Commercial gyms keep asking us for a bench for the incline press with an Olympic barbell, with a place for a spotter to stand.
We have none in the range, and want one that a gym can use all day.

1. Volume: 800 a year. Factory cost: no more than EUR 350, packed.
2. Bar: Olympic, shaft 28 to 30 mm, 1,310 mm between the collars, up to 250 kg loaded. Racking it must not wear the knurling.
3. The bar can be taken at more than one height, spread over at least 350 mm. To keep it from rolling out, ISO 20957-4 asks for a guard 20 to 40 mm above the underside of a 30 mm bar.
4. With 250 kg in the highest position, a rearward push of 500 N on the bar must not tip the bench.
5. Lifters up to 130 kg. One back angle is enough, between 25 and 40 degrees from the floor.
6. Seated shoulder heights that differ by 160 mm must all come to the same place under the bar, in steps of 25 mm or less. One hand releases the adjustment, with 40 N at most.
7. Spotter up to 130 kg, standing 150 to 220 mm above the floor on at least 550 x 350 mm, with grip and without rattle.
8. Floor space: 2.1 x 1.4 m at most, on a level indoor floor.
9. Mass: 80 kg at most, so that two people can shift it.
10. Delivery through an 800 mm doorway, and assembly on site with hand tools.
11. Sweat and disinfectant every day; the surfaces must wipe clean.

We are a general maker of gym equipment. We can cut, punch, bend, machine and weld steel and aluminium, paint, and work wood and upholstery. Outside suppliers do castings, forgings, mouldings, extrusions, plating, springs and fasteners.

**Design reasoning**

**Loads to design for**

A 250 kg bar weighs 2,450 N. I take 3,000 N on a pair of rests, which allows for setting it down. A 130 kg person weighs 1,275 N; I take 1,500 N on the seat and on the spotter's deck. A lifter holding the full bar puts about 3,700 N on the bench, so the back pad gets 3,000 N and the seat 1,500 N.

**Keeping the rack from tipping**

The uprights must pass between the collars. At 1,220 mm overall they leave 45 mm a side.

Straight uprights on feet 165 mm long are simplest. The bar lies 68 mm ahead of the upright's axis, so the rear edge of such a foot is 151 mm behind the bar. With 2,450 N on the top rests, 1,476 mm up, the bar's weight resists a push of 2,450 x 151 / 1,476 = 250 N. The bench's own 760 N, about 370 mm ahead of that edge, adds 190 N. Together they fail the 500 N.

So each upright bends rearward by 30 degrees below the pad. The foot's rear edge is then 411 mm behind the bar, and the push rises to 680 N before the bench's own weight is counted.

The upright is 75 x 50 x 2.5 tube with its depth fore and aft. If it alone carried the offset from bar to foot, it would see 1,500 N x 303 mm = 455 Nm, or 38 MPa. Mild steel is ample.

**Where the spotter stands**

A deck behind the rear feet would add 411 mm to a bench 1,893 mm long, and 2,304 mm breaks the floor limit. The deck therefore lies inside the frame, on the lower cross tube and the centre tube, with its top 187 mm up. The head of the pad overhangs it, so the deck runs 119 mm further back than the pad to leave room for the legs.

**A frame that comes apart**

Welded in one piece, the bench is 1,270 mm across its smallest side and cannot pass the door. I split it into two uprights, two cross tubes, a centre frame, a back frame and two small L frames, joined by 20 M12 bolts.

- Uprights and cross tubes form one closed frame. Centre tube, back tube and rack form a second.
- Folded saddles on the cross tubes reach 25 mm round the uprights and resist twist.
- 4 mm backing plates under the bolt heads keep the tube walls from denting at 25 Nm.

The centre tube works hardest. Take 1,500 N from the pad and 1,500 N from the seat, both at the back tube's foot, 607 mm from the front foot and 1,041 mm from the lower cross tube. The moment is 3,000 x 607 x 1,041 / 1,648 = 1,150 Nm, and through the bolt holes that gives about 140 MPa. With the seat fully out, its load acts 159 mm further back: 1,500 x (607 + 766) x 1,041 / 1,648 = 1,300 Nm, or about 160 MPa. This leaves little for a lifter who drops onto the pad if the tube is S235, so it is S355. The back tube sees about 70 MPa and stays mild steel.

**Racking the bar**

One movable pair of hooks could be set unevenly or lost. Fixed pairs are always ready. Two pairs would leave a step of 386 mm; three pairs, 193 mm apart, cover the same spread.

Each ledge rises toward the lifter at 25 degrees, so the bar rolls back into the corner. The slope alone would put the tip only 16 mm above the bar's underside, so the ledge steps up 4 mm in front, which makes 20 mm. Nylon inserts line the ledge and the face behind it. Their screw heads lie 1 mm below the surface. A bar set down short would land on the coated steel nose, so the ledge's insert runs on over it as a tongue 3.5 mm thick. That raises the guard to 26 mm.

**Fitting the lifter**

The back is fixed at 30 degrees and the seat moves. To shift a lifter 160 mm along that slope, the seat must go 139 mm rearward as well as up. A vertical post cannot do that; it would open a gap at the pad. So the post slides parallel to the pad: ten holes 20 mm apart give 180 mm.

With the seat fully out, 1,500 N over the post's head acts 240 mm behind the sleeve's mouth. That is 360 Nm, or about 65 MPa in the 50 x 50 x 2.5 post with its holes and slot taken off. Two shells of filled bearing nylon guide the post and keep steel off steel. A sprung 10 mm pin takes the weight along the slope: 1,500 x sin 30 = 750 N, under 10 MPa in shear. It has a stroke of 10 mm.

A screw in a slot stops the post at the top. At the bottom its mitred foot lands on the centre tube.

**Deck thickness against mass**

The worst case for the deck is a foot on a rear corner, 100 mm behind the cross tube. I estimate 270 MPa there for 4 mm sheet, still to be tested. In steel that takes S355 and 8.9 kg, and the bench would weigh 81.7 kg. Stress goes with one over the square of thickness, so 3 mm would save 2.2 kg but reach 480 MPa and yield.

The deck is therefore 6 mm aluminium. It weighs 4.5 kg and sees 270 x 16 / 36 = 120 MPa at the corner. The alloy, EN AW-5083 H22, yields at 215 MPa and takes the lip's bend at an inside radius of 15 mm. It costs more than steel.

Bars raised 1 mm give grip. The L frames sit 2 mm low and carry foam patches 3 mm thick, which the deck squeezes so that it cannot rattle.

**Making 800 a year**

The cost aim rules out press dies for steel.

- Tubes are sawn and drilled in jigs. The uprights and centre tube are mandrel-bent at 3 and 3.5 times their depth.
- Plates are laser cut, 4 to 8 mm thick, and the saddles and pad tabs are folded.
- The bar rests are flame cut from thick plate.
- The deck is punched on a turret press and its lip bent.
- Weldments are powder coated. The sliding post and its plate are zinc plated.
- The pin and its barrel are turned.
- Only the inserts, shells and knob justify moulds; a bench takes twelve inserts.
- Each pad is an 18 mm plywood board, foam and vinyl-coated cloth.

Bolts, nuts, washers, T-nuts and the knob's threaded insert are bought.

**Order of assembly**

In the factory, the inserts are screwed on, the pads upholstered and the pop pin built. On site:

1. Bolt both cross tubes between the uprights.
2. Add the centre frame, then the back frame.
3. Add the L frames, foam patches and deck.
4. Snap in the shells and slide in the seat.
5. Bolt on the back pad, then fit the pop pin and the stop screw.

**Check against the brief**

1. Cost: not costed, so EUR 350 isn't shown; parts, labour and packing must be priced before release. Stock tube, die-free steel parts and few moulds serve it.
2. Bar: it fits, with 45 mm a side. The rests carry 3,000 N by calculation: 1,500 N on a rest's tip gives 1,500 x 84 / 5,880 = 21 MPa at its 45 x 28 mm root; to be tested. In its seat, or set down short on the nose, the bar touches only nylon. Pushed in too low, it can still bump the coated front of the nose. That leaves the knurling at risk, so the tongue must be turned down over this front.
3. Heights and guard: met, 386 mm of spread and 26 mm.
4. Tipping: met by calculation, 680 N.
5. Back angle: met, 30 degrees. Lifter's weight: to be tested. Life in all-day use: open. Fatigue at the centre tube's bolt holes and welds, where S355 helps little, has to be calculated first. With the seat fully out I estimate 37 MPa on the edge of the bushing, above the 32 MPa acetal bears for long. The shells are therefore moulded in a filled bearing nylon, bought to a rating of at least 60 MPa. It costs more, and its snap fit is still to be tried. The first bench must still be loaded there and checked for a set.
6. Adjustment: met, 180 mm in steps of 20. Release force: estimated at 19 to 33 N; to be tested.
7. Deck: size and height met, 626 x 411 mm at 187 mm. Strength, grip and rattle: to be tested.
8. Floor space: met, 1,893 x 1,270 mm.
9. Mass: 77.3 kg by calculation, thanks to the aluminium deck. Tube walls at the top of their tolerance could use up the 2.7 kg to spare; that sum is still to be done, and the first bench weighed.
10. Doorway and hand tools: met. The deepest unit, an upright, measures 472 mm.
11. Cleaning: the undersides of the pad boards are bare plywood and need a sealing coat. Vinyl, paint and plastic wipe clean; how they last under daily disinfectant is to be tested. The stitched seam at the head is not sealed in itself, so the vinyl wrap cemented round the pad covers the stitches and ends 10 mm past them.

The long inserts may also warp by about 0.5 mm in the mould. Their two screws should pull them flat.

design.py (build123d, millimetres) builds the pieces and their assembly, and ends with product, the parts list, where each made piece names the folder of its shop programs. Its other words: bodies: what moves as one, the first standing still; joins: how the copies of a body hold; joints: a tree, each at 0 in the pose drawn; after: joints that move first; holds_by: the pair that keeps a setting, or hand, or load; stops: copies that meet at the end of a range; springs: their two ends; order: each copy with the way it comes from, and how far; show: about six seconds of the product at work; seat: steadied by a rider; carries: the load of its use; yearly: how many are made in a year; spec: the ratings, loads, sizes and flows of such a product. Part 1 of 2:

FILE: design.py
"""Olympic incline bench: a bolted frame of welded steel tube, a fixed back pad, a sliding seat and a spotter's platform."""
from math import cos, dist, radians, sin, tan

from build123d import *


# Stock
TUBE, TUBE_WIDE = 50, 75
WALL = 2.5
PLATE, FOOT = 4, 6
M12_HOLE, M8_HOLE = 13.5, 9
VENT, DRAIN = 20, 8  # in the end plates and feet, and under the seat sleeve, to vent and drain the tubes

# Rack: 1220 over the uprights, inside the 1310 between the collars of an Olympic bar
UPRIGHT_X, HEIGHT = 585, 1605
LEG_ANGLE, LEG_RADIUS = 30, 225
LOWER_Y, BASE_Z, UPPER_Z = 148, 156, 707
CROSS_LENGTH = 2 * (UPRIGHT_X - PLATE) - TUBE
REAR_FOOT, REAR_FOOT_Y, ANCHOR_OFFSET, FOOT_CORNER = (100, 165), 260, 58, 10
SADDLE_LENGTH, SADDLE_INSIDE, SADDLE_REACH, SADDLE_BOLTS = 150, 77, 25, 120
UPRIGHT_PLATE = (SADDLE_LENGTH, 70)

# Bar rests
STRIP, STRIP_WIDTH, STRIP_LENGTH, STRIP_Z = 8, 45, 576, 1022
REST_PITCH, REST_FIRST, REST_COUNT = 193, 32, 3
REST_REACH, REST_ROOT, REST_HEEL, REST_RISE, REST_UNDER, REST_NOSE = 84, 28, 7, 25, 39, 3
REST_LEDGE, REST_STEP, REST_CORNER = 61, 4, 20  # the insert's tongue stands 26 over the underside of a 30 mm bar, the steel tip 20; ISO 20957-4 asks 20 to 40
INSERT, INSERT_WIDTH, INSERT_STAGGER = 8, 40, 8
LONG_INSERT, LONG_SCREWS, LONG_ABOVE = 120, 96, 91
SHORT_INSERT, SHORT_SCREWS, SHORT_OUT = 47, 26, 42
TONGUE, TONGUE_WIDTH, TONGUE_LENGTH, TONGUE_ROOT, TONGUE_CORNER = 3.5, 30, 30, 2.5, 8  # over the nose of the rest
INSERT_WALL, INSERT_CORE, INSERT_FLOOR, INSERT_BORE = 3, 4, 2, 13.6
INSERT_RIB, INSERT_RIBS, INSERT_RIB_PITCH = 2.4, 5, 6

# Centre frame and back frame
FRONT_FOOT, FRONT_Y, FRONT_ANCHORS = (255, 100), -1500, 210
NOSE_ANGLE, NOSE_RADIUS = 55, 175
BASE_TOP = BASE_Z + TUBE / 2
FLANGE_LENGTH, FLANGE_BOLTS, BACKING_WIDTH = 165, 130, 48
INCLINE = 30
SOLE_Y, SOLE_LENGTH, SOLE_BOLTS, SOLE_BACKING = -893, 210, 170, 73
TAB_ROWS, TAB_X, TAB_TOP = (-135, -460, -785), 85, 29
TAB, TAB_BEND, TAB_WIDTH, TAB_REACH, TAB_LEG = 6, 8, 60, 66, 42
TAB_HOLE = 12  # each M8 bolt floats 2 all round, under a large washer

# Platform
SUPPORT_ARM, SUPPORT_FLANGE, SUPPORT_BOLTS = 208, 130, 96
SUPPORT_X, SUPPORT_Y = TUBE_WIDE / 2 + SUPPORT_ARM, LOWER_Y - TUBE / 2 - SUPPORT_ARM
SUPPORT_DROP = 2  # the deck lies on the cross tube and centre tube; the supports leave room for their welds and the foam
SUPPORT_Z = BASE_Z - SUPPORT_DROP
DECK, DECK_WIDTH, DECK_FRONT, DECK_REAR, DECK_CORNER, DECK_SCREWS = 6, 626, 286, 125, 20, 180
DECK_HEAD, DECK_SINK = 24, 24.5  # the head of a DIN 7991 M12 screw, and its countersink
DECK_LIP, DECK_BEND, DECK_HOLE = 50, 15, 19  # quarter-hard aluminium is bent at 2.5 times its thickness
SPACER_D, SPACER_WALL, SPACER_HOLE, SPACER_LENGTH = 22, 2, 22.5, TUBE - WALL
TREAD_PITCH, TREAD_GRID, TREAD_FIRST, TREAD_LENGTH, TREAD_WIDTH, TREAD_HEIGHT = 25, (25, 16), -271, 23, 7, 1
TREAD_ROWS = 24  # the last row keeps clear of the bend
PATCH, PATCH_CORNER, PATCH_AT = (30, 30, 3), 2, 50  # squeezed by a third

# Seat slide; distances run up the slope from the sleeve's mouth
# Precision tube to EN 10305-5: the post 50 +-0.3, the sleeve ordered by its bore of 55 +-0.5 and laid with its seam underneath
SLEEVE, SLEEVE_LENGTH, SLEEVE_Y = 60, 362, -1302
GUSSET_LENGTH, GUSSET_TIP = 145, 8
POST_OUT = 97
PIN_AT, PEG_AT, PEG_D, PEG_HOLE = -50, -15, 8, 9
POST_IN, SEAT_STEP, SEAT_HOLES, SEAT_HOLE, OVERRUN = 349, 20, 10, 12, 1
STOP_D, STOP_SLOT, STOP_BOSS_D, STOP_BOSS_HEIGHT = 6, 10, 13, 5  # under the sleeve, opposite the pop pin
TRAVEL = SEAT_STEP * (SEAT_HOLES - 1)
SLOT_LENGTH = TRAVEL + OVERRUN - (STOP_SLOT - STOP_D) / 2
BUSH_LENGTH, BUSH_LIP, BUSH_PLAY, BUSH_GAP, BUSH_DRAFT, BUSH_LEAD = 160, 3, 0.4, 0.8, 0.6, 1.5
SEAM_WIDTH, SEAM_DEPTH, PEG_HEIGHT, PIN_PASSAGE = 10, 0.8, 1.5, 17
SEAT_TILT = 30

# Pop pin; heights run from the sleeve's upper face
BOSS_D, BOSS_HEIGHT = 26, 35
PIN_D, PIN_TIP, COLLAR_D, COLLAR_FROM, COLLAR_TO, STEM_D, PULL = 10, -12, 16, -1, 11, 10, 10
BARREL_THREAD, BARREL_PITCH, BARREL_HEX, BARREL_TOP, BARREL_BORE, SPRING_TOP = 20, 1.5, 24, 49, 14.2, 44
GUIDE_BORE, GUIDE_LENGTH, BOSS_THREAD, STEM_BORE = 16.3, 14, 17, 10.3
STUD_D, STUD_PITCH, STUD_LENGTH, STUD_RELIEF, RELIEF_WIDTH = 8, 1.25, 11, 6.4, 2
BARREL_RELIEF, BARREL_CHAMFER, CHAMFER = 17.8, 1.5, 1
BARREL_END = COLLAR_TO + PULL
SPRING_D, SPRING_WIRE = 13.6, 1.2
KNOB_D, KNOB_HEIGHT, KNOB_RIM = 48, 30, 18
KNOB_HUB, KNOB_WALL, KNOB_INSERT = 17, 3.5, (9, 12)

# Pads; each outline is half a polygon of (x, y, corner radius)
PAD, PAD_HEM, WRAP_FROM, WRAP_TO, HEAD_SEAM = 76, 4, -102, 137, 117
BOARD, VINYL, TURN_UNDER, SEAM_LAP, TEE_NUT_D = 18, 1, 20, 10, 10
BACK_OUTLINE, BACK_EDGE = [(170, -909, 70), (183, -730, 1050), (157, -520, 1300), (143, 196, 58)], 11
SEAT_OUTLINE, SEAT_EDGE = [(52, -257, 45), (120, 36, 26)], 20
SEAT_PLATE, SEAT_PLATE_OUTLINE = 6, [(44, -200, 10), (95, 35, 10)]
BACK_BOLTS = [(side * TAB_X, y) for y in TAB_ROWS for side in (-1, 1)]
SEAT_BOLTS = [(side * x, y) for x, y in ((34, -135), (60, -5)) for side in (-1, 1)]

# Washers
WASHER_12, WASHER_8, WASHER_6, LOCK_WASHER_8, LOCK_WASHER_6 = 2.5, 2, 1.6, 2, 1.6


def sind(angle):
    return sin(radians(angle))


def cosd(angle):
    return cos(radians(angle))


def tand(angle):
    return tan(radians(angle))


def pair(spacing):
    return -spacing / 2, spacing / 2


def staggered(spacing):
    """The two screws of an insert, on a diagonal."""
    return (INSERT_STAGGER, -spacing / 2), (-INSERT_STAGGER, spacing / 2)


SIDES = (-1, 1)
FLIP = Rot(180, 0, 0)
LEG = Pos(0, LOWER_Y, BASE_Z) * Rot(LEG_ANGLE, 0, 0)
SLOPE = Pos(0, 0, UPPER_Z) * Rot(INCLINE, 0, 0)
MOUTH = Pos(0, SLEEVE_Y, BASE_TOP) * Rot(INCLINE, 0, 0) * Pos(0, SLEEVE_LENGTH, -SLEEVE / 2)
PIN = MOUTH * Pos(0, PIN_AT, SLEEVE / 2)
SLEEVE_FOOT = Pos(0, -SLEEVE_LENGTH, SLEEVE / 2) * Rot(-INCLINE, 0, 0)
POST_TOP = Pos(0, POST_OUT, 0) * Rot(-INCLINE - SEAT_TILT, 0, 0)
LEDGE = Rot(-REST_RISE, 0, 0) * Pos(0, -SHORT_OUT, 0)
REST_HEIGHTS = [REST_FIRST + k * REST_PITCH for k in range(REST_COUNT)]
KNEE_Z = BASE_Z + LOWER_Y / tand(LEG_ANGLE)
LEG_Y = (KNEE_Z - FOOT) * tand(LEG_ANGLE)
NOSE_Y = FRONT_Y + (BASE_Z - FOOT) / tand(NOSE_ANGLE)
CENTRE_END = LOWER_Y - TUBE / 2 - PLATE
BACK_LENGTH = (UPPER_Z - BASE_TOP - PLATE) / sind(INCLINE)
SLEEVE_AXIS = SLEEVE_LENGTH - SLEEVE / 2 / tand(INCLINE)
DRAIN_Y = SLEEVE_Y + SLEEVE / 2 / sind(INCLINE)
LOWER_BOLTS = [(x, 0) for x in pair(FLANGE_BOLTS)] + [(side * SUPPORT_X + x, -SUPPORT_DROP) for side in SIDES for x in pair(SUPPORT_BOLTS)]
STRIP_SCREWS = [(x, z + LONG_ABOVE + y) for z in REST_HEIGHTS for x, y in staggered(LONG_SCREWS)]


def tube_section(width, height):
    with BuildSketch() as section:
        RectangleRounded(width, height, 2 * WALL)
        RectangleRounded(width - 2 * WALL, height - 2 * WALL, WALL, mode=Mode.SUBTRACT)
    return section.sketch


def outline(half, inset=0):
    """A symmetric outline with rounded corners."""
    corners = half + [(-x, y, r) for x, y, r in reversed(half)]
    with BuildSketch() as shape:
        Polygon(*[(x, y) for x, y, _ in corners], align=None)
        for x, y, r in corners:
            fillet(shape.vertices().sort_by_distance((x, y, 0))[0], r)
        if inset:
            offset(amount=-inset)
    return shape.sketch


def bolt_plate(length, width, spacing, thickness=PLATE, corner=5, vent=False):
    with BuildPart() as plate:
        with BuildSketch():
            RectangleRounded(length, width, corner)
            with GridLocations(spacing, 0, 2, 1):
                Circle(M12_HOLE / 2, mode=Mode.SUBTRACT)
            if vent:
                Circle(VENT / 2, mode=Mode.SUBTRACT)
        extrude(amount=thickness)
    return plate.part


# Uprights

def make_upright():
    with BuildPart() as upright:
        with BuildLine(Plane.YZ) as path:
            FilletPolyline((0, HEIGHT - PLATE), (0, KNEE_Z), ((KNEE_Z + TUBE) * tand(LEG_ANGLE), -TUBE), radius=LEG_RADIUS)
        with BuildSketch(Plane.XY.offset(HEIGHT - PLATE)):
            add(tube_section(TUBE, TUBE_WIDE))
        sweep(path=path.wire())
        split(bisect_by=Plane.XY.offset(FOOT))
        with Locations(Pos(0, 0, UPPER_Z), LEG):
            with Locations(*[Pos(0, 0, z) * Rot(0, 90, 0) for z in pair(SADDLE_BOLTS)]):
                Hole(M12_HOLE / 2, TUBE)
        with Locations(*[Pos(x, -TUBE_WIDE / 2, STRIP_Z + z) * Rot(90, 0, 0) for x, z in STRIP_SCREWS]):
            Hole(M8_HOLE / 2, 2 * WALL)  # room for the tips of the insert screws
    return upright.part


def make_upright_cap():
    with BuildPart() as cap:
        with BuildSketch():
            RectangleRounded(TUBE, TUBE_WIDE, 2 * WALL)
        extrude(amount=PLATE)
    return cap.part


def make_rear_foot():
    with BuildPart() as foot:
        with BuildSketch():
            RectangleRounded(*REAR_FOOT, FOOT_CORNER)
            with Locations((0, ANCHOR_OFFSET)):
                Circle(M12_HOLE / 2, mode=Mode.SUBTRACT)
            with Locations((0, LEG_Y - REAR_FOOT_Y)):
                Circle(VENT / 2, mode=Mode.SUBTRACT)
        extrude(amount=FOOT)
    return foot.part


def make_rest_strip():
    with BuildPart() as strip:
        with BuildSketch() as blank:
            Rectangle(STRIP_WIDTH, STRIP_LENGTH, align=(Align.CENTER, Align.MIN))
            fillet(blank.vertices().group_by(Axis.Y)[-1], 6)
        extrude(amount=STRIP)
        with Locations(*STRIP_SCREWS):
            Hole(4)  # M8
    return strip.part


def rest_side():
    """A wedge that rises toward the lifter and steps up in front of the insert; its origin is the root of the ledge."""
    rise = tand(REST_RISE)
    with BuildSketch() as side:
        Polygon((0, 0), (-REST_LEDGE, REST_LEDGE * rise), (-REST_LEDGE, REST_LEDGE * rise + REST_STEP), (-REST_REACH, REST_REACH * rise + REST_STEP),
                (-REST_REACH, (REST_REACH - REST_HEEL) * tand(REST_UNDER) - REST_ROOT), (-REST_HEEL, -REST_ROOT), (0, -REST_ROOT), align=None)
        fillet(side.vertices().sort_by(Axis.Y)[-3:], REST_NOSE)
    return side.sketch


def make_bar_rest():
    with BuildPart() as rest:
        with BuildSketch(Plane.YZ):
            add(rest_side())
        extrude(amount=STRIP_WIDTH / 2, both=True)
        with BuildSketch():
            RectangleRounded(STRIP_WIDTH, 2 * REST_REACH, REST_CORNER)
        extrude(amount=REST_REACH, both=True, mode=Mode.INTERSECT)
        with Locations(LEDGE), Locations(*staggered(SHORT_SCREWS)):
            Hole(4)  # M8
    return rest.part


def wear_insert(length, spacing):
    # A nylon pad with sunk screws; its back is cored out between ribs
    with BuildPart() as insert:
        with BuildSketch():
            RectangleRounded(INSERT_WIDTH, length, 4)
        extrude(amount=INSERT, taper=1)
        fillet(insert.edges().group_by(Axis.Z)[-1], 1.5)
        with BuildSketch():
            RectangleRounded(INSERT_WIDTH - 2 * INSERT_WALL, length - 2 * INSERT_WALL, 1.5)
            with Locations(*staggered(spacing)):
                Circle(INSERT_BORE / 2 + INSERT_WALL, mode=Mode.SUBTRACT)
            with GridLocations(INSERT_RIB_PITCH, 0, INSERT_RIBS, 1):
                Rectangle(INSERT_RIB, length, mode=Mode.SUBTRACT)
        extrude(amount=INSERT_CORE, taper=1, mode=Mode.SUBTRACT)
        with Locations(*[(x, y, INSERT) for x, y in staggered(spacing)]):
            CounterBoreHole(M8_HOLE / 2, INSERT_BORE / 2, INSERT - INSERT_FLOOR)
    return insert.part


def make_long_insert():
    return wear_insert(LONG_INSERT, LONG_SCREWS)


def make_short_insert():
    # Its tongue covers the steel nose, so that a bar set down short lands on nylon
    with BuildPart() as insert:
        with BuildSketch(Plane.XY.offset(INSERT_CORE)) as tongue:
            with Locations((0, TONGUE_ROOT - SHORT_INSERT / 2)):
                Rectangle(TONGUE_WIDTH, TONGUE_ROOT + TONGUE_LENGTH, align=(Align.CENTER, Align.MAX))
            fillet(tongue.vertices().group_by(Axis.Y)[0], TONGUE_CORNER)
        extrude(amount=TONGUE)
        fillet(insert.edges().group_by(Axis.Z)[-1], 1)
        add(wear_insert(SHORT_INSERT, SHORT_SCREWS))
    return insert.part


# Cross tubes

def make_lower_cross_tube():
    with BuildPart() as tube:
        with BuildSketch(Plane.YZ):
            add(tube_section(TUBE, TUBE))
        extrude(amount=CROSS_LENGTH / 2, both=True)
        with Locations(*[Pos(x, 0, z) * Rot(90, 0, 0) for x, z in LOWER_BOLTS]):
            Hole(M12_HOLE / 2, TUBE)
        with Locations(*[(x, 0, TUBE / 2) for x in pair(DECK_SCREWS)]):
            CounterBoreHole(M12_HOLE / 2, SPACER_HOLE / 2, 2 * WALL)  # the upper wall takes the spacers
    return tube.part


def make_upper_cross_tube():
    with BuildPart() as tube:
        with BuildSketch(Plane.YZ):
            add(tube_section(TUBE, TUBE))
        extrude(amount=CROSS_LENGTH / 2, both=True)
        with Locations(*[Pos(x, 0, 0) * Rot(90, 0, 0) for x in pair(FLANGE_BOLTS)]):
            Hole(M12_HOLE / 2, TUBE)
    return tube.part


def make_saddle():
    with BuildPart() as saddle:
        with BuildSketch(Plane.YZ) as section:
            Rectangle(SADDLE_INSIDE + 2 * PLATE, SADDLE_REACH + PLATE, align=(Align.CENTER, Align.MIN))
            fillet(section.vertices().group_by(Axis.Y)[0], 2 * PLATE)
            with Locations((0, PLATE)):
                RectangleRounded(SADDLE_INSIDE, SADDLE_INSIDE, PLATE, align=(Align.CENTER, Align.MIN), mode=Mode.SUBTRACT)
        extrude(amount=SADDLE_LENGTH / 2, both=True)
        with GridLocations(SADDLE_BOLTS, 0, 2, 1):
            Hole(M12_HOLE / 2)
        Hole(VENT / 2)
    return saddle.part


def make_upright_plate():
    return bolt_plate(*UPRIGHT_PLATE, SADDLE_BOLTS)


# Centre frame

def make_centre_tube():
    with BuildPart() as tube:
        with BuildLine(Plane.YZ) as path:
            FilletPolyline((CENTRE_END, BASE_Z), (NOSE_Y, BASE_Z), (NOSE_Y - (BASE_Z + TUBE) / tand(NOSE_ANGLE), -TUBE), radius=NOSE_RADIUS)
        with BuildSketch(Plane.XZ.offset(-CENTRE_END)):
            with Locations((0, BASE_Z)):
                add(tube_section(TUBE_WIDE, TUBE))
        sweep(path=path.wire())
        split(bisect_by=Plane.XY.offset(FOOT))
        with Locations(*[(0, SOLE_Y + y, BASE_Z) for y in pair(SOLE_BOLTS)]):
            Hole(M12_HOLE / 2, TUBE)
        with Locations(*[Pos(0, SUPPORT_Y + y, SUPPORT_Z) * Rot(0, 90, 0) for y in pair(SUPPORT_BOLTS)]):
            Hole(M12_HOLE / 2, TUBE)
        with Locations((0, DRAIN_Y, BASE_Z)):
            Hole(DRAIN / 2, TUBE)
    return tube.part


def make_front_foot():
    return bolt_plate(*FRONT_FOOT, FRONT_ANCHORS, FOOT, FOOT_CORNER, vent=True)


def make_frame_flange():
    return bolt_plate(FLANGE_LENGTH, TUBE, FLANGE_BOLTS, vent=True)


def make_flange_plate():
    return bolt_plate(FLANGE_LENGTH, BACKING_WIDTH, FLANGE_BOLTS)


def make_seat_sleeve():
    with BuildPart() as sleeve:
        with BuildSketch(Plane.XZ):
            add(tube_section(SLEEVE, SLEEVE))
        extrude(amount=SLEEVE_LENGTH + SLEEVE)
        split(bisect_by=Plane(SLEEVE_FOOT))
        with Locations((0, PIN_AT, SLEEVE / 2)):
            Hole(PIN_PASSAGE / 2, 2 * WALL)
        with Locations((0, PIN_AT, -SLEEVE / 2)):
            Hole(STOP_D / 2, 2 * WALL)  # M6
        with Locations(Pos(0, PEG_AT, 0) * Rot(0, 90, 0)):
            Hole(PEG_HOLE / 2)
    return sleeve.part


def make_stop_boss():
    # Welded to the sleeve and tapped M6 through both, for the stop screw's length of thread
    return ring(STOP_D, STOP_BOSS_D, STOP_BOSS_HEIGHT)


def make_gusset():
    with BuildPart() as gusset:
        with BuildSketch():
            Polygon((GUSSET_TIP, 0), (GUSSET_LENGTH, 0), (GUSSET_LENGTH, GUSSET_LENGTH * tand(INCLINE)), (GUSSET_TIP, GUSSET_TIP * tand(INCLINE)), align=None)
        extrude(amount=PLATE)
    return gusset.part


def make_pin_boss():
    with BuildPart() as boss:
        Cylinder(BOSS_D / 2, BOSS_HEIGHT, align=(Align.CENTER, Align.CENTER, Align.MIN))
        chamfer(boss.edges().sort_by(Axis.Z)[-1], 0.5)
        with Locations((0, 0, BOSS_HEIGHT)):
            CounterBoreHole(GUIDE_BORE / 2, (BARREL_THREAD - BARREL_PITCH) / 2, BOSS_HEIGHT - GUIDE_LENGTH)
            Hole(BARREL_THREAD / 2, BOSS_THREAD)  # M20 x 1.5
    return boss.part


# Back frame

def make_back_tube():
    with BuildPart() as tube:
        with BuildSketch(Plane.XZ.offset(TUBE / 2 + PLATE)):
            add(tube_section(TUBE_WIDE, TUBE))
        extrude(amount=BACK_LENGTH + TUBE)
        split(bisect_by=Plane(Pos(0, -BACK_LENGTH, 0) * Rot(-INCLINE, 0, 0)))
    return tube.part


def make_sole():
    return bolt_plate(SOLE_LENGTH, TUBE_WIDE, SOLE_BOLTS, vent=True)


def make_sole_plate():
    return bolt_plate(SOLE_LENGTH, SOLE_BACKING, SOLE_BOLTS)


def make_pad_tab():
    # An angle whose leg is welded to the side of the back tube
    with BuildPart() as tab:
        with BuildSketch(Plane.XZ) as section:
            Rectangle(TAB_REACH, TAB_LEG, align=(Align.MIN, Align.MAX))
            fillet(section.vertices().sort_by_distance((0, 0, 0))[0], TAB + TAB_BEND)
            with Locations((TAB, -TAB)):
                RectangleRounded(2 * TAB_REACH, 2 * TAB_LEG, TAB_BEND, align=(Align.MIN, Align.MAX), mode=Mode.SUBTRACT)
        extrude(amount=TAB_WIDTH / 2, both=True)
        fillet(tab.edges().filter_by(Axis.Z).group_by(Axis.X)[-1], TAB)
        with Locations((TAB_X - TUBE_WIDE / 2, 0)):
            Hole(TAB_HOLE / 2)
    return tab.part


# Platform

def make_support_tube():
    """One arm of an L frame, mitred at the corner."""
    with BuildPart() as tube:
        with BuildSketch(Plane.YZ.offset(-TUBE)):
            add(tube_section(TUBE, TUBE))
        extrude(amount=TUBE + SUPPORT_ARM - PLATE)
        split(bisect_by=Plane((0, 0, 0), z_dir=(1, -1, 0)))
    return tube.part


def make_support_flange():
    return bolt_plate(SUPPORT_FLANGE, TUBE, SUPPORT_BOLTS, vent=True)


def make_support_plate():
    return bolt_plate(SUPPORT_FLANGE, BACKING_WIDTH, SUPPORT_BOLTS, vent=True)


def treads():
    """(x, y, angle) of each raised bar: the rows lean left and right in turn, clear of the screws and the front corners."""
    columns, rows = TREAD_GRID
    grid = [((i - (columns - 1) / 2) * TREAD_PITCH, TREAD_FIRST + j * TREAD_ROWS, 135 if j % 2 else 45) for j in range(rows) for i in range(columns)]
    clear = [(x, 0) for x in pair(DECK_SCREWS)] + [(x, -DECK_FRONT) for x in pair(DECK_WIDTH)]
    return [tread for tread in grid if all(dist(tread[:2], spot) > DECK_SINK + TREAD_WIDTH for spot in clear)]

def make_platform():
    # Tread plate with a lip at the rear; rolled chequer plate is not stocked, so its bars are embossed from below
    with BuildPart() as bar:
        with BuildSketch():
            SlotOverall(TREAD_LENGTH, TREAD_WIDTH)
        extrude(amount=TREAD_HEIGHT, taper=45)
    with BuildPart() as deck:
        with BuildSketch(Plane.YZ) as section:
            with Locations((DECK_REAR, DECK)):
                Rectangle(DECK_FRONT + DECK_REAR, DECK_LIP, align=Align.MAX)
            fillet(section.vertices().sort_by_distance((DECK_REAR, DECK, 0))[0], DECK + DECK_BEND)
            with Locations((DECK_REAR - DECK, 0)):
                RectangleRounded(DECK_WIDTH, 2 * DECK_LIP, DECK_BEND, align=Align.MAX, mode=Mode.SUBTRACT)
        extrude(amount=DECK_WIDTH / 2, both=True)
        fillet(deck.edges().filter_by(Axis.Z).group_by(Axis.Y)[0], DECK_CORNER)
        fillet(deck.edges().filter_by(Axis.Y).group_by(Axis.Z)[0], DECK_CORNER)
        with Locations(*[(x, 0, DECK) for x in pair(DECK_SCREWS)]):
            CounterSinkHole(DECK_HOLE / 2, DECK_SINK / 2, DECK, 90)
        for z, mode in ((DECK, Mode.ADD), (0, Mode.SUBTRACT)):
            with Locations(*[Pos(x, y, z) * Rot(0, 0, angle) for x, y, angle in treads()]):
                add(bar.part, mode=mode)
    return deck.part


def make_platform_spacer():
    # A sawn tube, welded into the lower cross tube, so that the nut does not dent it
    return ring(SPACER_D - 2 * SPACER_WALL, SPACER_D, SPACER_LENGTH)


def make_foam_patch():
    with BuildPart() as patch:
        with BuildSketch():
            RectangleRounded(*PATCH[:2], PATCH_CORNER)
        extrude(amount=PATCH[2])
    return patch.part

# Seat slide

def make_seat_post():
    # Its foot is mitred like the sleeve's: it lands flat on the centre tube with the pin in the first hole,
    # and its upper wall, which takes the tilting load, runs through the whole bushing even at the last hole
    with BuildPart() as post:
        with BuildSketch(Plane.XZ.offset(POST_IN)):
            add(tube_section(TUBE, TUBE))
        extrude(amount=-(POST_IN + POST_OUT + TUBE))
        split(bisect_by=Plane(SLEEVE_FOOT))
        split(bisect_by=Plane(POST_TOP), keep=Keep.BOTTOM)
        with Locations(*[(0, PIN_AT - k * SEAT_STEP, TUBE / 2) for k in range(SEAT_HOLES)]):
            Hole(SEAT_HOLE / 2, 2 * WALL)
        with BuildSketch(Plane.XY.offset(-TUBE / 2)):  # the stop screw meets this slot's lower end and keeps the post in
            with Locations((0, PIN_AT - SLOT_LENGTH / 2)):
                SlotCenterToCenter(SLOT_LENGTH, STOP_SLOT, rotation=90)
        extrude(amount=WALL, mode=Mode.SUBTRACT)
    return post.part


def make_seat_plate():
    with BuildPart() as plate:
        with BuildSketch():
            add(outline(SEAT_PLATE_OUTLINE))
            with Locations(*SEAT_BOLTS):
                Circle(M8_HOLE / 2, mode=Mode.SUBTRACT)
        extrude(amount=SEAT_PLATE)
    return plate.part


def bushing_channel():
    """The room for the post in one shell, as a section."""
    inside = TUBE + 2 * BUSH_PLAY
    with BuildSketch() as channel:
        Trapezoid(inside, inside / 2, 90 - BUSH_DRAFT, align=(Align.CENTER, Align.MIN))
        fillet(channel.vertices().group_by(Axis.Y)[-1], 1.5)
    return channel.sketch


def bushing_lead_in():
    """The funnel that leads the post in, and keeps its load off the lip."""
    with BuildPart() as funnel:
        with BuildSketch(Plane.XZ.offset(-BUSH_LIP)):
            RectangleRounded(*[TUBE + 2 * (BUSH_PLAY + BUSH_LEAD)] * 2, 2 * WALL)
        extrude(amount=2 * BUSH_LIP, taper=20)
    return funnel.part


def make_bushing_half():
    # The bushing is two like shells, so that draft leaves no taper along the slide
    # They lie flat on the sleeve; in a small bore their legs spring in and the gap between them closes
    bore = SLEEVE - 2 * WALL
    with BuildPart() as bush:
        with BuildSketch():
            with Locations((0, BUSH_LIP / 2)):
                Rectangle(bore, BUSH_LENGTH, align=(Align.CENTER, Align.MAX))
        extrude(amount=bore / 2, taper=BUSH_DRAFT)
        fillet(bush.edges().group_by(Axis.Z)[-1].filter_by(Axis.Y), 3)
        with BuildSketch(Plane.XZ):  # groove for the sleeve's seam
            with Locations((0, bore / 2)):
                Trapezoid(SEAM_WIDTH, SEAM_DEPTH, 30, rotation=180, align=(Align.CENTER, Align.MIN))
        extrude(amount=BUSH_LENGTH, mode=Mode.SUBTRACT)
        with BuildSketch():
            Rectangle(SLEEVE, BUSH_LIP, align=(Align.CENTER, Align.MIN))
        extrude(amount=SLEEVE / 2, taper=BUSH_DRAFT)
        fillet(bush.edges().group_by(Axis.Z)[-1].filter_by(Axis.Y), 2 * WALL)
        with Locations((0, PEG_AT, 0)):  # half a peg on each leg snaps into the sleeve, and the post locks it there
            Cylinder(PEG_D / 2, bore + 2 * PEG_HEIGHT, rotation=(0, 90, 0))
        chamfer(bush.edges(Select.LAST).filter_by(GeomType.CIRCLE).filter_by(lambda rim: abs(rim.center().X) > bore / 2 + PEG_HEIGHT / 2), PEG_HEIGHT / 2)
        split(bisect_by=Plane.XY.offset(BUSH_GAP / 2))
        with BuildSketch(Plane.XZ):
            add(bushing_channel())
        extrude(amount=BUSH_LENGTH, both=True, mode=Mode.SUBTRACT)
        add(bushing_lead_in(), mode=Mode.SUBTRACT)
        with Locations((0, PIN_AT, 0)):
            Hole(PIN_PASSAGE / 2)
    return bush.part


# Pop pin

def make_plunger():
    steps = ((PIN_D, PIN_TIP), (COLLAR_D, COLLAR_FROM), (STEM_D, COLLAR_TO), (STUD_RELIEF, BARREL_TOP), (STUD_D, BARREL_TOP + RELIEF_WIDTH), (0, BARREL_TOP + STUD_LENGTH))
    with BuildPart() as plunger:
        with BuildSketch(Plane.XZ):
            for (d, start), (_, end) in zip(steps, steps[1:]):
                with Locations((0, start)):
                    Rectangle(d / 2, end - start, align=Align.MIN)
        revolve(axis=Axis.Z)
        rims = plunger.edges().filter_by(GeomType.CIRCLE).sort_by(Axis.Z)
        chamfer([rims[0], rims[-1]], CHAMFER)
    return plunger.part


def make_barrel():
    with BuildPart() as barrel:
        with Locations((0, 0, BOSS_HEIGHT)):
            add(hexagon(BARREL_HEX, BARREL_TOP - BOSS_HEIGHT, BARREL_CHAMFER))
        with BuildSketch(Plane.XZ) as shank:  # M20 x 1.5 with its relief; the plunger's collar stops on its end
            with Locations((0, BOSS_HEIGHT)):
                Rectangle(BARREL_THREAD / 2, BOSS_HEIGHT - BARREL_END, align=(Align.MIN, Align.MAX))
            chamfer(shank.vertices().group_by(Axis.Y)[0].sort_by(Axis.X)[-1], CHAMFER)
            with Locations((BARREL_RELIEF / 2, BOSS_HEIGHT)):
                Rectangle(BARREL_PITCH, 2 * BARREL_PITCH, align=(Align.MIN, Align.MAX), mode=Mode.SUBTRACT)
        revolve(axis=Axis.Z)
        with Locations(FLIP):
            CounterBoreHole(STEM_BORE / 2, BARREL_BORE / 2, SPRING_TOP, BARREL_TOP)
    return barrel.part


def make_spring():
    with BuildPart() as spring:
        with BuildSketch():
            Circle(SPRING_D / 2)
            Circle(SPRING_D / 2 - SPRING_WIRE, mode=Mode.SUBTRACT)
        extrude(amount=SPRING_TOP - COLLAR_TO)
    return spring.part


def make_knob():
    # A mushroom knob; it is cored out from below
    rim, hub, roof = KNOB_D / 2, KNOB_HUB / 2, KNOB_HEIGHT - KNOB_WALL
    bore = KNOB_INSERT[0] / 2
    with BuildPart() as knob:
        with BuildSketch(Plane.XZ) as section:
            Polygon((bore, 0), (hub - 0.3, 0), (hub, roof), (rim - KNOB_WALL - 0.3, roof), (rim - KNOB_WALL, KNOB_RIM), (rim, KNOB_RIM),
                    (rim - 0.2, KNOB_HEIGHT), (0, KNOB_HEIGHT), (0, roof), (bore - 0.25, roof), align=None)
            for x, y, r in ((rim, KNOB_HEIGHT, 8), (rim - KNOB_WALL, roof, 8 - KNOB_WALL), (hub, roof, 1), (rim, KNOB_RIM, 1)):
                fillet(section.vertices().sort_by_distance((x, y, 0))[0], r)
        revolve(axis=Axis.Z)
    return knob.part


# Pads: a plywood board, a slab of rebonded PU foam of 100 kg/m3, and vinyl cloth turned under into a rebate

def pad_body(half, edge, inset):
    """The pad's shape, inset from the outside of its cover."""
    with BuildPart() as body:
        with BuildSketch(Plane.XY.offset(inset)):
            add(outline(half, inset))
        extrude(amount=PAD - 2 * inset)
        fillet(body.edges().group_by(Axis.Z)[-1], edge - inset)
        fillet(body.edges().group_by(Axis.Z)[0], PAD_HEM - inset)
    return body.part


def pad_board(half, bolts):
    with BuildPart() as board:
        with BuildSketch(Plane.XY.offset(VINYL)):
            add(outline(half, VINYL))
        extrude(amount=BOARD - VINYL)
        fillet(board.edges().group_by(Axis.Z)[0], PAD_HEM - VINYL)
        with BuildSketch():
            add(outline(half, TURN_UNDER))
        extrude(amount=VINYL)
        with Locations(*bolts):
            Hole(TEE_NUT_D / 2)
    return board.part


def pad_foam(half, edge):
    with BuildPart() as foam:
        add(pad_body(half, edge, VINYL))
        split(bisect_by=Plane.XY.offset(BOARD))
    return foam.part


def pad_cover(half, edge, inset=0, start=None, end=None):
    """A skin of vinyl, or the panel of it between start and end along the pad."""
    with BuildPart() as cover:
        add(pad_body(half, edge, inset))
        add(pad_body(half, edge, inset + VINYL), mode=Mode.SUBTRACT)
        with BuildSketch():
            add(outline(half, TURN_UNDER))
        extrude(amount=VINYL, both=True, mode=Mode.SUBTRACT)
        if start:
            split(bisect_by=Plane.ZX.offset(start))
        if end:
            split(bisect_by=Plane.ZX.offset(end), keep=Keep.BOTTOM)
    return cover.part


def make_back_board():
    return pad_board(BACK_OUTLINE, BACK_BOLTS)


def make_back_foam():
    return pad_foam(BACK_OUTLINE, BACK_EDGE)


def make_back_cover():
    return pad_cover(BACK_OUTLINE, BACK_EDGE, end=HEAD_SEAM + SEAM_LAP)


def seam_lap(inset, start=None):
    """The back pad up to the end of the lapped seam, where it slopes in by two thicknesses of vinyl."""
    with BuildPart() as lap:
        add(pad_body(BACK_OUTLINE, BACK_EDGE, inset))
        split(bisect_by=Plane.ZX.offset(HEAD_SEAM + SEAM_LAP + 2 * VINYL), keep=Keep.BOTTOM)
        chamfer(lap.faces().sort_by(Axis.Y)[-1].edges(), 2 * VINYL)
        if start:
            split(bisect_by=Plane.ZX.offset(start))
    return lap.part


def make_head_cover():
    # Its edge laps over the back cover and is stitched through
    with BuildPart() as cover:
        add(pad_body(BACK_OUTLINE, BACK_EDGE, 0) + seam_lap(-VINYL))
        split(bisect_by=Plane.XY)
        split(bisect_by=Plane.ZX.offset(HEAD_SEAM))
        add(pad_body(BACK_OUTLINE, BACK_EDGE, VINYL) + seam_lap(0), mode=Mode.SUBTRACT)
        with BuildSketch():
            add(outline(BACK_OUTLINE, TURN_UNDER))
        extrude(amount=VINYL, both=True, mode=Mode.SUBTRACT)
    return cover.part


def make_head_wrap():
    # It steps up over the lapped seam and ends on the head cover, so that no stitch lies open
    with BuildPart() as wrap:
        add(pad_body(BACK_OUTLINE, BACK_EDGE, -VINYL) + seam_lap(-2 * VINYL, HEAD_SEAM - VINYL))
        add(pad_body(BACK_OUTLINE, BACK_EDGE, 0) + seam_lap(-VINYL, HEAD_SEAM), mode=Mode.SUBTRACT)
        with BuildSketch():
            add(outline(BACK_OUTLINE, TURN_UNDER))
        extrude(amount=2 * VINYL, both=True, mode=Mode.SUBTRACT)
        split(bisect_by=Plane.ZX.offset(WRAP_FROM))
        split(bisect_by=Plane.ZX.offset(WRAP_TO), keep=Keep.BOTTOM)
    return wrap.part


def make_seat_board():
    return pad_board(SEAT_OUTLINE, SEAT_BOLTS)


def make_seat_foam():
    return pad_foam(SEAT_OUTLINE, SEAT_EDGE)


def make_seat_cover():
    return pad_cover(SEAT_OUTLINE, SEAT_EDGE)


# Standard parts

def ring(bore, outside, height):
    with BuildPart() as part:
        with BuildSketch():
            Circle(outside / 2)
            Circle(bore / 2, mode=Mode.SUBTRACT)
        extrude(amount=height)
    return part.part


def hexagon(flats, height, corner):
    with BuildPart() as part:
        Cylinder(flats / 2 / cosd(30), height, align=(Align.CENTER, Align.CENTER, Align.MIN))
        chamfer(part.edges().filter_by(GeomType.CIRCLE), corner)
        with BuildSketch():
            RegularPolygon(flats / 2, 6, major_radius=False)
        extrude(amount=height, mode=Mode.INTERSECT)
    return part.part


def hex_bolt(d, length, flats, head):
    with BuildPart() as bolt:
        add(hexagon(flats, head, head / 7))
        Cylinder(d / 2, length, align=(Align.CENTER, Align.CENTER, Align.MAX))
        chamfer(bolt.edges().sort_by(Axis.Z)[0], 0.6)
    return bolt.part


def socket_screw(d, length, head_d, head, key, countersunk=False):
    with BuildPart() as screw:
        Cylinder(d / 2, length, align=(Align.CENTER, Align.CENTER, Align.MAX))
        if countersunk:
            Cone(d / 2, head_d / 2, head, align=(Align.CENTER, Align.CENTER, Align.MAX))
        else:
            Cylinder(head_d / 2, head, align=(Align.CENTER, Align.CENTER, Align.MIN))
        with BuildSketch(screw.faces().sort_by(Axis.Z)[-1]):
            RegularPolygon(key / 2, 6, major_radius=False)
        extrude(amount=-0.6 * head, mode=Mode.SUBTRACT)
    return screw.part


def make_lock_nut():
    with BuildPart() as nut:
        add(hexagon(18, 10.8, 1.1))
        Cylinder(8.4, 14.4, align=(Align.CENTER, Align.CENTER, Align.MIN))
        fillet(nut.edges().sort_by(Axis.Z)[-1], 1.2)
        Hole(6)
    return nut.part


def make_knob_insert():
    with BuildPart() as insert:
        Cylinder(KNOB_INSERT[0] / 2, KNOB_INSERT[1], align=(Align.CENTER, Align.CENTER, Align.MAX))
        Hole(STUD_D / 2)
    return insert.part


def make_tee_nut():
    # M8, without its prongs
    with BuildPart() as nut:
        Cylinder(11, 1.5, align=(Align.CENTER, Align.CENTER, Align.MIN))
        Cylinder(TEE_NUT_D / 2, 12, align=(Align.CENTER, Align.CENTER, Align.MAX))
        Hole(4)
    return nut.part


if __name__ == "__main__":
    uprights = [Pos(side * UPRIGHT_X, 0, 0) for side in SIDES]
    strips = [at * Pos(0, -TUBE_WIDE / 2, STRIP_Z) for at in uprights]
    rests = [at * Pos(0, -STRIP, z) for at in strips for z in REST_HEIGHTS]
    long_inserts = [at * Pos(0, 0, LONG_ABOVE) * Rot(90, 0, 0) for at in rests]
    short_inserts = [at * LEDGE for at in rests]
    insert_screws = [at * Pos(x, y, INSERT_FLOOR) for places, spacing in ((long_inserts, LONG_SCREWS), (short_inserts, SHORT_SCREWS)) for at in places for x, y in staggered(spacing)]

    # Each bolted joint lies on a tube's axis, with z toward its backing plate
    rack_joints = [level * Pos(side * UPRIGHT_X, 0, 0) * Rot(0, side * 90, 0) for side in SIDES for level in (LEG, Pos(0, 0, UPPER_Z))]
    flange_joints = [at * Rot(-90, 0, 0) for at in (Pos(0, LOWER_Y, BASE_Z), SLOPE)]
    sole_joint = Pos(0, SOLE_Y, BASE_Z) * FLIP * Rot(0, 0, 90)
    support_joints = [Pos(side * SUPPORT_X, LOWER_Y, SUPPORT_Z) * Rot(-90, 0, 0) for side in SIDES]
    through_joint = Pos(0, SUPPORT_Y, SUPPORT_Z) * Rot(0, -90, 0) * Rot(0, 0, 90)
    behind, before = Pos(0, 0, TUBE / 2), Pos(0, 0, -TUBE / 2 - PLATE)
    patterns = ((rack_joints, SADDLE_BOLTS), (flange_joints, FLANGE_BOLTS), ([sole_joint], SOLE_BOLTS), (support_joints, SUPPORT_BOLTS))
    bolts = [at * Pos(x, 0, 0) for joints, spacing in patterns for at in joints for x in pair(spacing)]
    long_bolts = [through_joint * Pos(x, 0, 0) for x in pair(SUPPORT_BOLTS)]
    grips = [(at, TUBE / 2 + PLATE) for at in bolts] + [(at, TUBE_WIDE / 2 + PLATE) for at in long_bolts]
    heads = [at * Pos(0, 0, z) for at, z in grips]
    nuts = [at * FLIP * Pos(0, 0, z) for at, z in grips] + [Pos(x, LOWER_Y, BASE_Z - TUBE / 2) * FLIP for x in pair(DECK_SCREWS)]

    corners = [Pos(side * SUPPORT_X, SUPPORT_Y, SUPPORT_Z) for side in SIDES]
    arms = [corners[0], corners[0] * Rot(0, 0, 90) * FLIP, corners[1] * Rot(0, 0, 180) * FLIP, corners[1] * Rot(0, 0, 90)]
    deck = Pos(0, LOWER_Y, BASE_TOP)
    deck_holes = [deck * Pos(x, 0, 0) for x in pair(DECK_SCREWS)]
    back, seat = SLOPE * Pos(0, 0, TAB_TOP), MOUTH * POST_TOP * Pos(0, 0, SEAT_PLATE)
    pad_holes = [back * Pos(*at) for at in BACK_BOLTS] + [seat * Pos(*at) for at in SEAT_BOLTS]
    pad_bolts = [at * FLIP * Pos(0, 0, TAB if k < len(BACK_BOLTS) else SEAT_PLATE) for k, at in enumerate(pad_holes)]
    stop = PIN * FLIP * Pos(0, 0, SLEEVE + STOP_BOSS_HEIGHT)

    def copies(piece, places, lift=0):
        return [at * Pos(0, 0, lift) * piece for at in places]

    assembly = Compound(children=[
        *copies(make_upright(), uprights),  # Upright
        *copies(make_upright_cap(), uprights, HEIGHT - PLATE),  # Upright cap
        *copies(make_rear_foot(), [at * Pos(0, REAR_FOOT_Y, 0) for at in uprights]),  # Rear foot
        *copies(make_rest_strip(), [at * Rot(90, 0, 0) for at in strips]),  # Rest strip
        *copies(make_bar_rest(), rests),  # Bar rest
        *copies(make_long_insert(), long_inserts),  # Long insert
        *copies(make_short_insert(), short_inserts),  # Short insert
        *copies(socket_screw(8, 10, 13, 5, 5), insert_screws),  # Insert screw
        Pos(0, LOWER_Y, BASE_Z) * make_lower_cross_tube(),  # Lower cross tube-1
        SLOPE * make_upper_cross_tube(),  # Upper cross tube-1
        *copies(make_saddle(), [at * before for at in rack_joints]),  # Saddle
        *copies(make_upright_plate(), [at * behind for at in rack_joints]),  # Upright plate
        make_centre_tube(),  # Centre tube-1
        Pos(0, FRONT_Y, 0) * make_front_foot(),  # Front foot-1
        *copies(make_frame_flange(), [at * before for at in flange_joints]),  # Frame flange
        *copies(make_flange_plate(), [at * behind for at in flange_joints]),  # Flange plate
        MOUTH * make_seat_sleeve(),  # Seat sleeve-1
        Pos(-PLATE / 2, SLEEVE_Y + SLEEVE / sind(INCLINE), BASE_TOP) * Plane.YZ.location * make_gusset(),  # Gusset-1
        PIN * make_pin_boss(),  # Pin boss-1
        stop * FLIP * make_stop_boss(),  # Stop boss-1
        SLOPE * make_back_tube(),  # Back tube-1
        sole_joint * before * make_sole(),  # Sole-1
        sole_joint * behind * make_sole_plate(),  # Sole plate-1
        *copies(make_pad_tab(), [back * Pos(0, y, 0) * Rot(0, 0, turn) * Pos(TUBE_WIDE / 2, 0, 0) for y in TAB_ROWS for turn in (180, 0)]),  # Pad tab
        *copies(make_support_tube(), arms),  # Support tube
        *copies(make_support_flange(), [at * Rot(90, 90, 0) for at in arms], SUPPORT_ARM - PLATE),  # Support flange
        *copies(make_support_plate(), [at * behind for at in support_joints]),  # Support plate
        *copies(make_foam_patch(), [Pos((at * Pos(PATCH_AT, 0, 0)).position) for at in arms], TUBE / 2),  # Foam patch
        *copies(make_platform_spacer(), deck_holes, -SPACER_LENGTH),  # Platform spacer
        deck * make_platform(),  # Platform-1
        *copies(socket_screw(12, 75, DECK_HEAD, 6, 8, True), deck_holes, DECK - (DECK_SINK - DECK_HEAD) / 2),  # Platform screw
        *copies(hex_bolt(12, 80, 18, 7.5), heads[:len(bolts)], WASHER_12),  # Frame bolt
        *copies(hex_bolt(12, 110, 18, 7.5), heads[len(bolts):], WASHER_12),  # Long bolt
        *copies(ring(13, 24, WASHER_12), heads + nuts),  # Frame washer
        *copies(make_lock_nut(), nuts, WASHER_12),  # Lock nut
        back * make_back_board(),  # Back board-1
        back * make_back_foam(),  # Back foam-1
        back * make_back_cover(),  # Back cover-1
        back * make_head_cover(),  # Head cover-1
        back * make_head_wrap(),  # Head wrap-1
        seat * make_seat_board(),  # Seat board-1
        seat * make_seat_foam(),  # Seat foam-1
        seat * make_seat_cover(),  # Seat cover-1
        *copies(make_tee_nut(), pad_holes, BOARD),  # Tee nut
        *copies(ring(8.4, 24, WASHER_8), pad_bolts),  # Pad washer
        *copies(ring(8.2, 14.8, LOCK_WASHER_8), pad_bolts, WASHER_8),  # Pad lock washer
        *copies(hex_bolt(8, 25, 13, 5.3), pad_bolts, WASHER_8 + LOCK_WASHER_8),  # Pad bolt
        MOUTH * make_seat_post(),  # Seat post-1
        MOUTH * POST_TOP * make_seat_plate(),  # Seat plate-1

        *copies(make_bushing_half(), [MOUTH, MOUTH * Rot(0, 180, 0)]),  # Bushing half
        stop * ring(6.4, 12, WASHER_6),  # Stop washer-1
        stop * Pos(0, 0, WASHER_6) * ring(6.2, 11.8, LOCK_WASHER_6),  # Stop lock washer-1
        stop * Pos(0, 0, WASHER_6 + LOCK_WASHER_6) * socket_screw(STOP_D, 16, 10, 6, 5),  # Stop screw-1
        PIN * make_plunger(),  # Plunger-1
        PIN * make_barrel(),  # Barrel-1
        PIN * Pos(0, 0, COLLAR_TO) * make_spring(),  # Spring-1
        PIN * Pos(0, 0, BARREL_TOP) * make_knob(),  # Knob-1
        PIN * Pos(0, 0, BARREL_TOP) * FLIP * make_knob_insert(),  # Knob insert-1
    ])


def named(piece, *numbers):
    return [f"{piece}-{n}" for n in numbers]


def made(name, material, finish, **more):
    return {name: {"folder": name.lower().replace(" ", "_"), "material": material, "finish": finish, **more}}


def thread(male, d, pitch, start, end):
    return [{"male": male, "d": d, "pitch": pitch, "from": [0, 0, start], "to": [0, 0, end]}]


def put(names, way, travel):
    return {"put": [names] if isinstance(names, str) else names, "from": [round(v, 4) for v in way], "travel": travel}


def group(name, first, *steps):
    return {"group": name, "steps": [{"put": [first]}, *steps]}


def bolted(numbers, way, plate):
    """Backing plate, washers and bolts from one side, washers and lock nuts from the other; the nuts' washers are numbered on from 21."""
    return [put(plate, way, 20), put(named("Frame washer", *numbers), way, 10), put(named("Frame bolt", *numbers), way, 110),
            put(named("Frame washer", *(n + 20 for n in numbers)), -way, 22), put(named("Lock nut", *numbers), -way, 20)]


def upholstered(pad, nuts, cover, way):
    return [put(named("Tee nut", *nuts), way, 20), put(f"{pad} foam-1", way, 20), put(cover, way, 90)]


def pad_screwed(numbers, way):
    return [put(named(piece, *numbers), way, 30) for piece in ("Pad washer", "Pad lock washer", "Pad bolt")]


X, Y, Z = Vector(1, 0, 0), Vector(0, 1, 0), Vector(0, 0, 1)
UP_SLOPE, OFF_SLOPE = Y.rotate(Axis.X, INCLINE), Z.rotate(Axis.X, INCLINE)
OFF_SEAT, OFF_LEDGE = Z.rotate(Axis.X, -SEAT_TILT), Z.rotate(Axis.X, -REST_RISE)
ONTO_LEDGE = [OFF_LEDGE * 25, (Z - Y) * 60]

STEEL, STRONG_STEEL, PAINT, UPHOLSTERY = "mild steel S235", "structural steel S355", "#8c8f94 paint", "#38383b plastic"
FRAME_PIECES = ["Upright", "Upright cap", "Rear foot", "Rest strip", "Bar rest", "Lower cross tube", "Upper cross tube", "Saddle", "Upright plate", "Front foot", "Frame flange",
                "Flange plate", "Seat sleeve", "Stop boss", "Gusset", "Back tube", "Sole", "Sole plate", "Pad tab", "Support tube", "Support flange", "Support plate", "Platform spacer"]
# MIG welds: each piece, and what is welded to it; the spacers and the top of the centre tube's flange are dressed flush, for the platform
WELDS = {
    **{f"Upright-{k}": [f"Upright cap-{k}", f"Rear foot-{k}", f"Rest strip-{k}"] for k in (1, 2)},
    "Rest strip-1": named("Bar rest", 1, 2, 3), "Rest strip-2": named("Bar rest", 4, 5, 6),
    "Lower cross tube-1": [*named("Saddle", 1, 3), *named("Platform spacer", 1, 2)], "Upper cross tube-1": named("Saddle", 2, 4),
    "Centre tube-1": ["Front foot-1", "Frame flange-1", "Seat sleeve-1", "Gusset-1"], "Seat sleeve-1": ["Gusset-1", "Pin boss-1", "Stop boss-1"],
    "Back tube-1": ["Sole-1", "Frame flange-2", *named("Pad tab", *range(1, 7))],
    **{f"Support tube-{k}": [f"Support flange-{k}", *([f"Support tube-{k + 1}"] if k % 2 else [])] for k in range(1, 5)},
    "Seat post-1": ["Seat plate-1"]}

product = {
    "name": "Olympic incline weight bench",
    "yearly": 800,
    "pieces": {
        **{name: piece for each in FRAME_PIECES for name, piece in made(each, STEEL, PAINT).items()},
        **made("Pin boss", STEEL, PAINT, threads=thread(False, BARREL_THREAD, BARREL_PITCH, BOSS_HEIGHT, BOSS_HEIGHT - BOSS_THREAD)),
        **made("Centre tube", STRONG_STEEL, PAINT),
        **made("Platform", "aluminium EN AW-5083 H22", "#b4b7bb paint"),
        **made("Seat post", STEEL, "zinc steel"),
        **made("Seat plate", STRONG_STEEL, "zinc steel"),
        **made("Long insert", "PA6", "black plastic"),
        **made("Short insert", "PA6", "black plastic"),
        **made("Bushing half", "filled bearing nylon (PA66)", "black plastic"),  # rated for at least 60 MPa
        **made("Foam patch", "foam", "black foam"),
        **made("Back board", "plywood", "plywood"),
        **made("Seat board", "plywood", "plywood"),
        **made("Back foam", "foam", "grey foam"),
        **made("Seat foam", "foam", "grey foam"),
        # The fabric is vinyl-coated stretch knit
        **made("Back cover", "fabric", UPHOLSTERY),
        **made("Seat cover", "fabric", UPHOLSTERY),
        **made("Head cover", "fabric", UPHOLSTERY),
        **made("Head wrap", "fabric", UPHOLSTERY),
        **made("Plunger", "alloy steel 42CrMo4", "zinc steel", threads=thread(True, STUD_D, STUD_PITCH, BARREL_TOP + STUD_LENGTH, BARREL_TOP + RELIEF_WIDTH)),
        **made("Barrel", "free-cutting steel 11SMnPb30", "zinc steel", threads=thread(True, BARREL_THREAD, BARREL_PITCH, BARREL_END, BOSS_HEIGHT - 2 * BARREL_PITCH)),
        **made("Spring", "spring steel", "blackened steel"),
        **made("Knob", "PA6", "black plastic"),
        "Knob insert": {"bought": "INSERT M8x12"},
        "Frame bolt": {"bought": "ISO4017 M12x80"},  # all M12 nuts are tightened to 25 Nm, which the tubes bear without denting
        "Long bolt": {"bought": "ISO4017 M12x110"},  # through both supports and the centre tube; the next stock length over 105
        # Long enough to pass the nylon ring of its nut
        "Platform screw": {"bought": "countersunk screw DIN 7991 M12x75", "material": "steel", "finish": "zinc steel", "grams": 65, "threads": thread(True, 12, 1.75, -6, -75)},
        "Frame washer": {"bought": "ISO7089 M12"},
        "Lock nut": {"bought": "ISO7040 M12"},
        "Pad bolt": {"bought": "ISO4017 M8x25"},
        "Pad washer": {"bought": "large washer ISO 7093 M8", "material": "steel", "finish": "zinc steel", "grams": 6},
        "Stop screw": {"bought": "ISO4762 M6x16"},
        "Stop washer": {"bought": "ISO7089 M6"},
        # Spring lock washers are split; they are drawn as flat, closed rings
        "Pad lock washer": {"bought": "spring lock washer DIN 127 B8", "material": "spring steel", "finish": "zinc steel", "grams": 1.6},
        "Stop lock washer": {"bought": "spring lock washer DIN 127 B6", "material": "spring steel", "finish": "zinc steel", "grams": 0.8},
        "Insert screw": {"bought": "low-head socket screw DIN 7984 M8x10 with thread-locking patch", "material": "steel", "finish": "zinc steel", "grams": 8, "threads": thread(True, 8, 1.25, 0, -10)},
        "Tee nut": {"bought": "four-prong T-nut M8 x 12", "material": "steel", "finish": "zinc steel", "grams": 7, "threads": thread(False, 8, 1.25, 1.5, -12)},
    },
    "bodies": {
        "frame": ["Centre tube-1"],
        "seat": ["Seat post-1", "Seat plate-1", "Seat board-1", "Seat foam-1", "Seat cover-1", *(f"{piece}-{n}" for piece in ("Tee nut", "Pad washer", "Pad lock washer", "Pad bolt") for n in range(7, 11))],
        "pop pin": ["Plunger-1", "Knob-1", "Knob insert-1"],
    },
    "joins": [
        *([tube, other, "weld"] for tube, others in WELDS.items() for other in others),
        *([f"Tee nut-{n}", "Back board-1" if n < 7 else "Seat board-1", "press"] for n in range(1, 11)),  # driven in, and kept from turning by their prongs
        *([f"{pad} foam-1", f"{pad} board-1", "glue"] for pad in ("Back", "Seat")),
        # The turned-under vinyl is cemented and stapled to the boards; the staples are left out
        ["Back cover-1", "Back board-1", "glue"], ["Head cover-1", "Back board-1", "glue"], ["Seat cover-1", "Seat board-1", "glue"], ["Head wrap-1", "Back cover-1", "glue"], ["Head wrap-1", "Head cover-1", "glue"],
        ["Head cover-1", "Back cover-1", "sew"],
        *([f"Foam patch-{n}", f"Support tube-{n}", "glue"] for n in range(1, 5)),
        *([shell, "Seat sleeve-1", "snap"] for shell in named("Bushing half", 1, 2)),
        ["Knob insert-1", "Knob-1", "press"],  # knurled, and melted in with a hot tip
        ["Knob insert-1", "Plunger-1", "glue"],  # screwed on with thread lock
    ],
    "joints": [
        {"name": "pull", "type": "slide", "on": "frame", "moves": "pop pin", "at": PIN.position, "axis": OFF_SLOPE, "range": [0, PULL]},
        {"name": "seat height", "type": "slide", "on": "frame", "moves": "seat", "at": MOUTH.position, "axis": UP_SLOPE, "range": [0, TRAVEL + OVERRUN], "after": {"pull": PULL}, "holds_by": ["Plunger-1", "Seat post-1"]},
    ],
    "stops": [
        {"joint": "pull", "at": 0, "between": ["Knob-1", "Barrel-1"]},
        {"joint": "pull", "at": PULL, "between": ["Plunger-1", "Barrel-1"]},
        {"joint": "seat height", "at": 0, "between": ["Seat post-1", "Centre tube-1"]},
        {"joint": "seat height", "at": TRAVEL + OVERRUN, "between": ["Seat post-1", "Stop screw-1"]},
    ],
    "springs": [{"copy": "Spring-1", "from": ["pop pin", PIN.position + OFF_SLOPE * COLLAR_TO], "to": ["frame", PIN.position + OFF_SLOPE * SPRING_TOP]}],
    "order": [
        *(group(f"upright {k}", f"Upright-{k}", put(f"Rear foot-{k}", -Z, 20), put(f"Upright cap-{k}", Z, 20), put(f"Rest strip-{k}", -Y, 20), put(named("Bar rest", *rest), -Y, 20),
                {"put": named("Short insert", *rest), "path": ONTO_LEDGE}, {"put": named("Insert screw", *range(6 * k + 7, 6 * k + 13)), "path": ONTO_LEDGE},
                put(named("Long insert", *rest), -Y + Z, 60), put(named("Insert screw", *range(6 * k - 5, 6 * k + 1)), -Y, 40)) for k, rest in ((1, (1, 2, 3)), (2, (4, 5, 6)))),
        group("lower cross", "Lower cross tube-1", put("Saddle-1", -X, 20), put("Saddle-3", X, 20), put(named("Platform spacer", 1, 2), Z, 55)),
        group("upper cross", "Upper cross tube-1", put("Saddle-2", -X, 20), put("Saddle-4", X, 20)),
        group("centre frame", "Centre tube-1", put("Front foot-1", -Z, 20), put("Frame flange-1", Y, 20), put("Seat sleeve-1", Z, 20), put("Gusset-1", X, 60), put("Pin boss-1", OFF_SLOPE, 20), put("Stop boss-1", -OFF_SLOPE, 20)),
        group("back frame", "Back tube-1", put("Sole-1", -Z, 20), put("Frame flange-2", UP_SLOPE, 20), put(named("Pad tab", 1, 3, 5), -X, 20), put(named("Pad tab", 2, 4, 6), X, 20)),
        *(group(f"support {k}", f"Support tube-{k}", put(f"Support tube-{k + 1}", Y, 60), put(f"Support flange-{k}", inward, 20), put(f"Support flange-{k + 1}", Y, 20)) for k, inward in ((1, X), (3, -X))),
        group("sewn cover", "Back cover-1", put("Head cover-1", UP_SLOPE, 20)),
        group("back pad", "Back board-1", *upholstered("Back", range(1, 7), "@sewn cover", OFF_SLOPE), put("Head wrap-1", UP_SLOPE, 320)),
        group("seat pad", "Seat board-1", *upholstered("Seat", range(7, 11), "Seat cover-1", OFF_SEAT)),
        group("seat", "Seat post-1", put("Seat plate-1", OFF_SEAT, 20), put("@seat pad", OFF_SEAT, 20), *pad_screwed(range(7, 11), -OFF_SEAT)),
        group("knob", "Knob-1", put("Knob insert-1", -OFF_SLOPE, 20)),
        group("pop pin", "Plunger-1", put("Spring-1", OFF_SLOPE, 60), put("Barrel-1", OFF_SLOPE, 50), put("@knob", OFF_SLOPE, 20)),
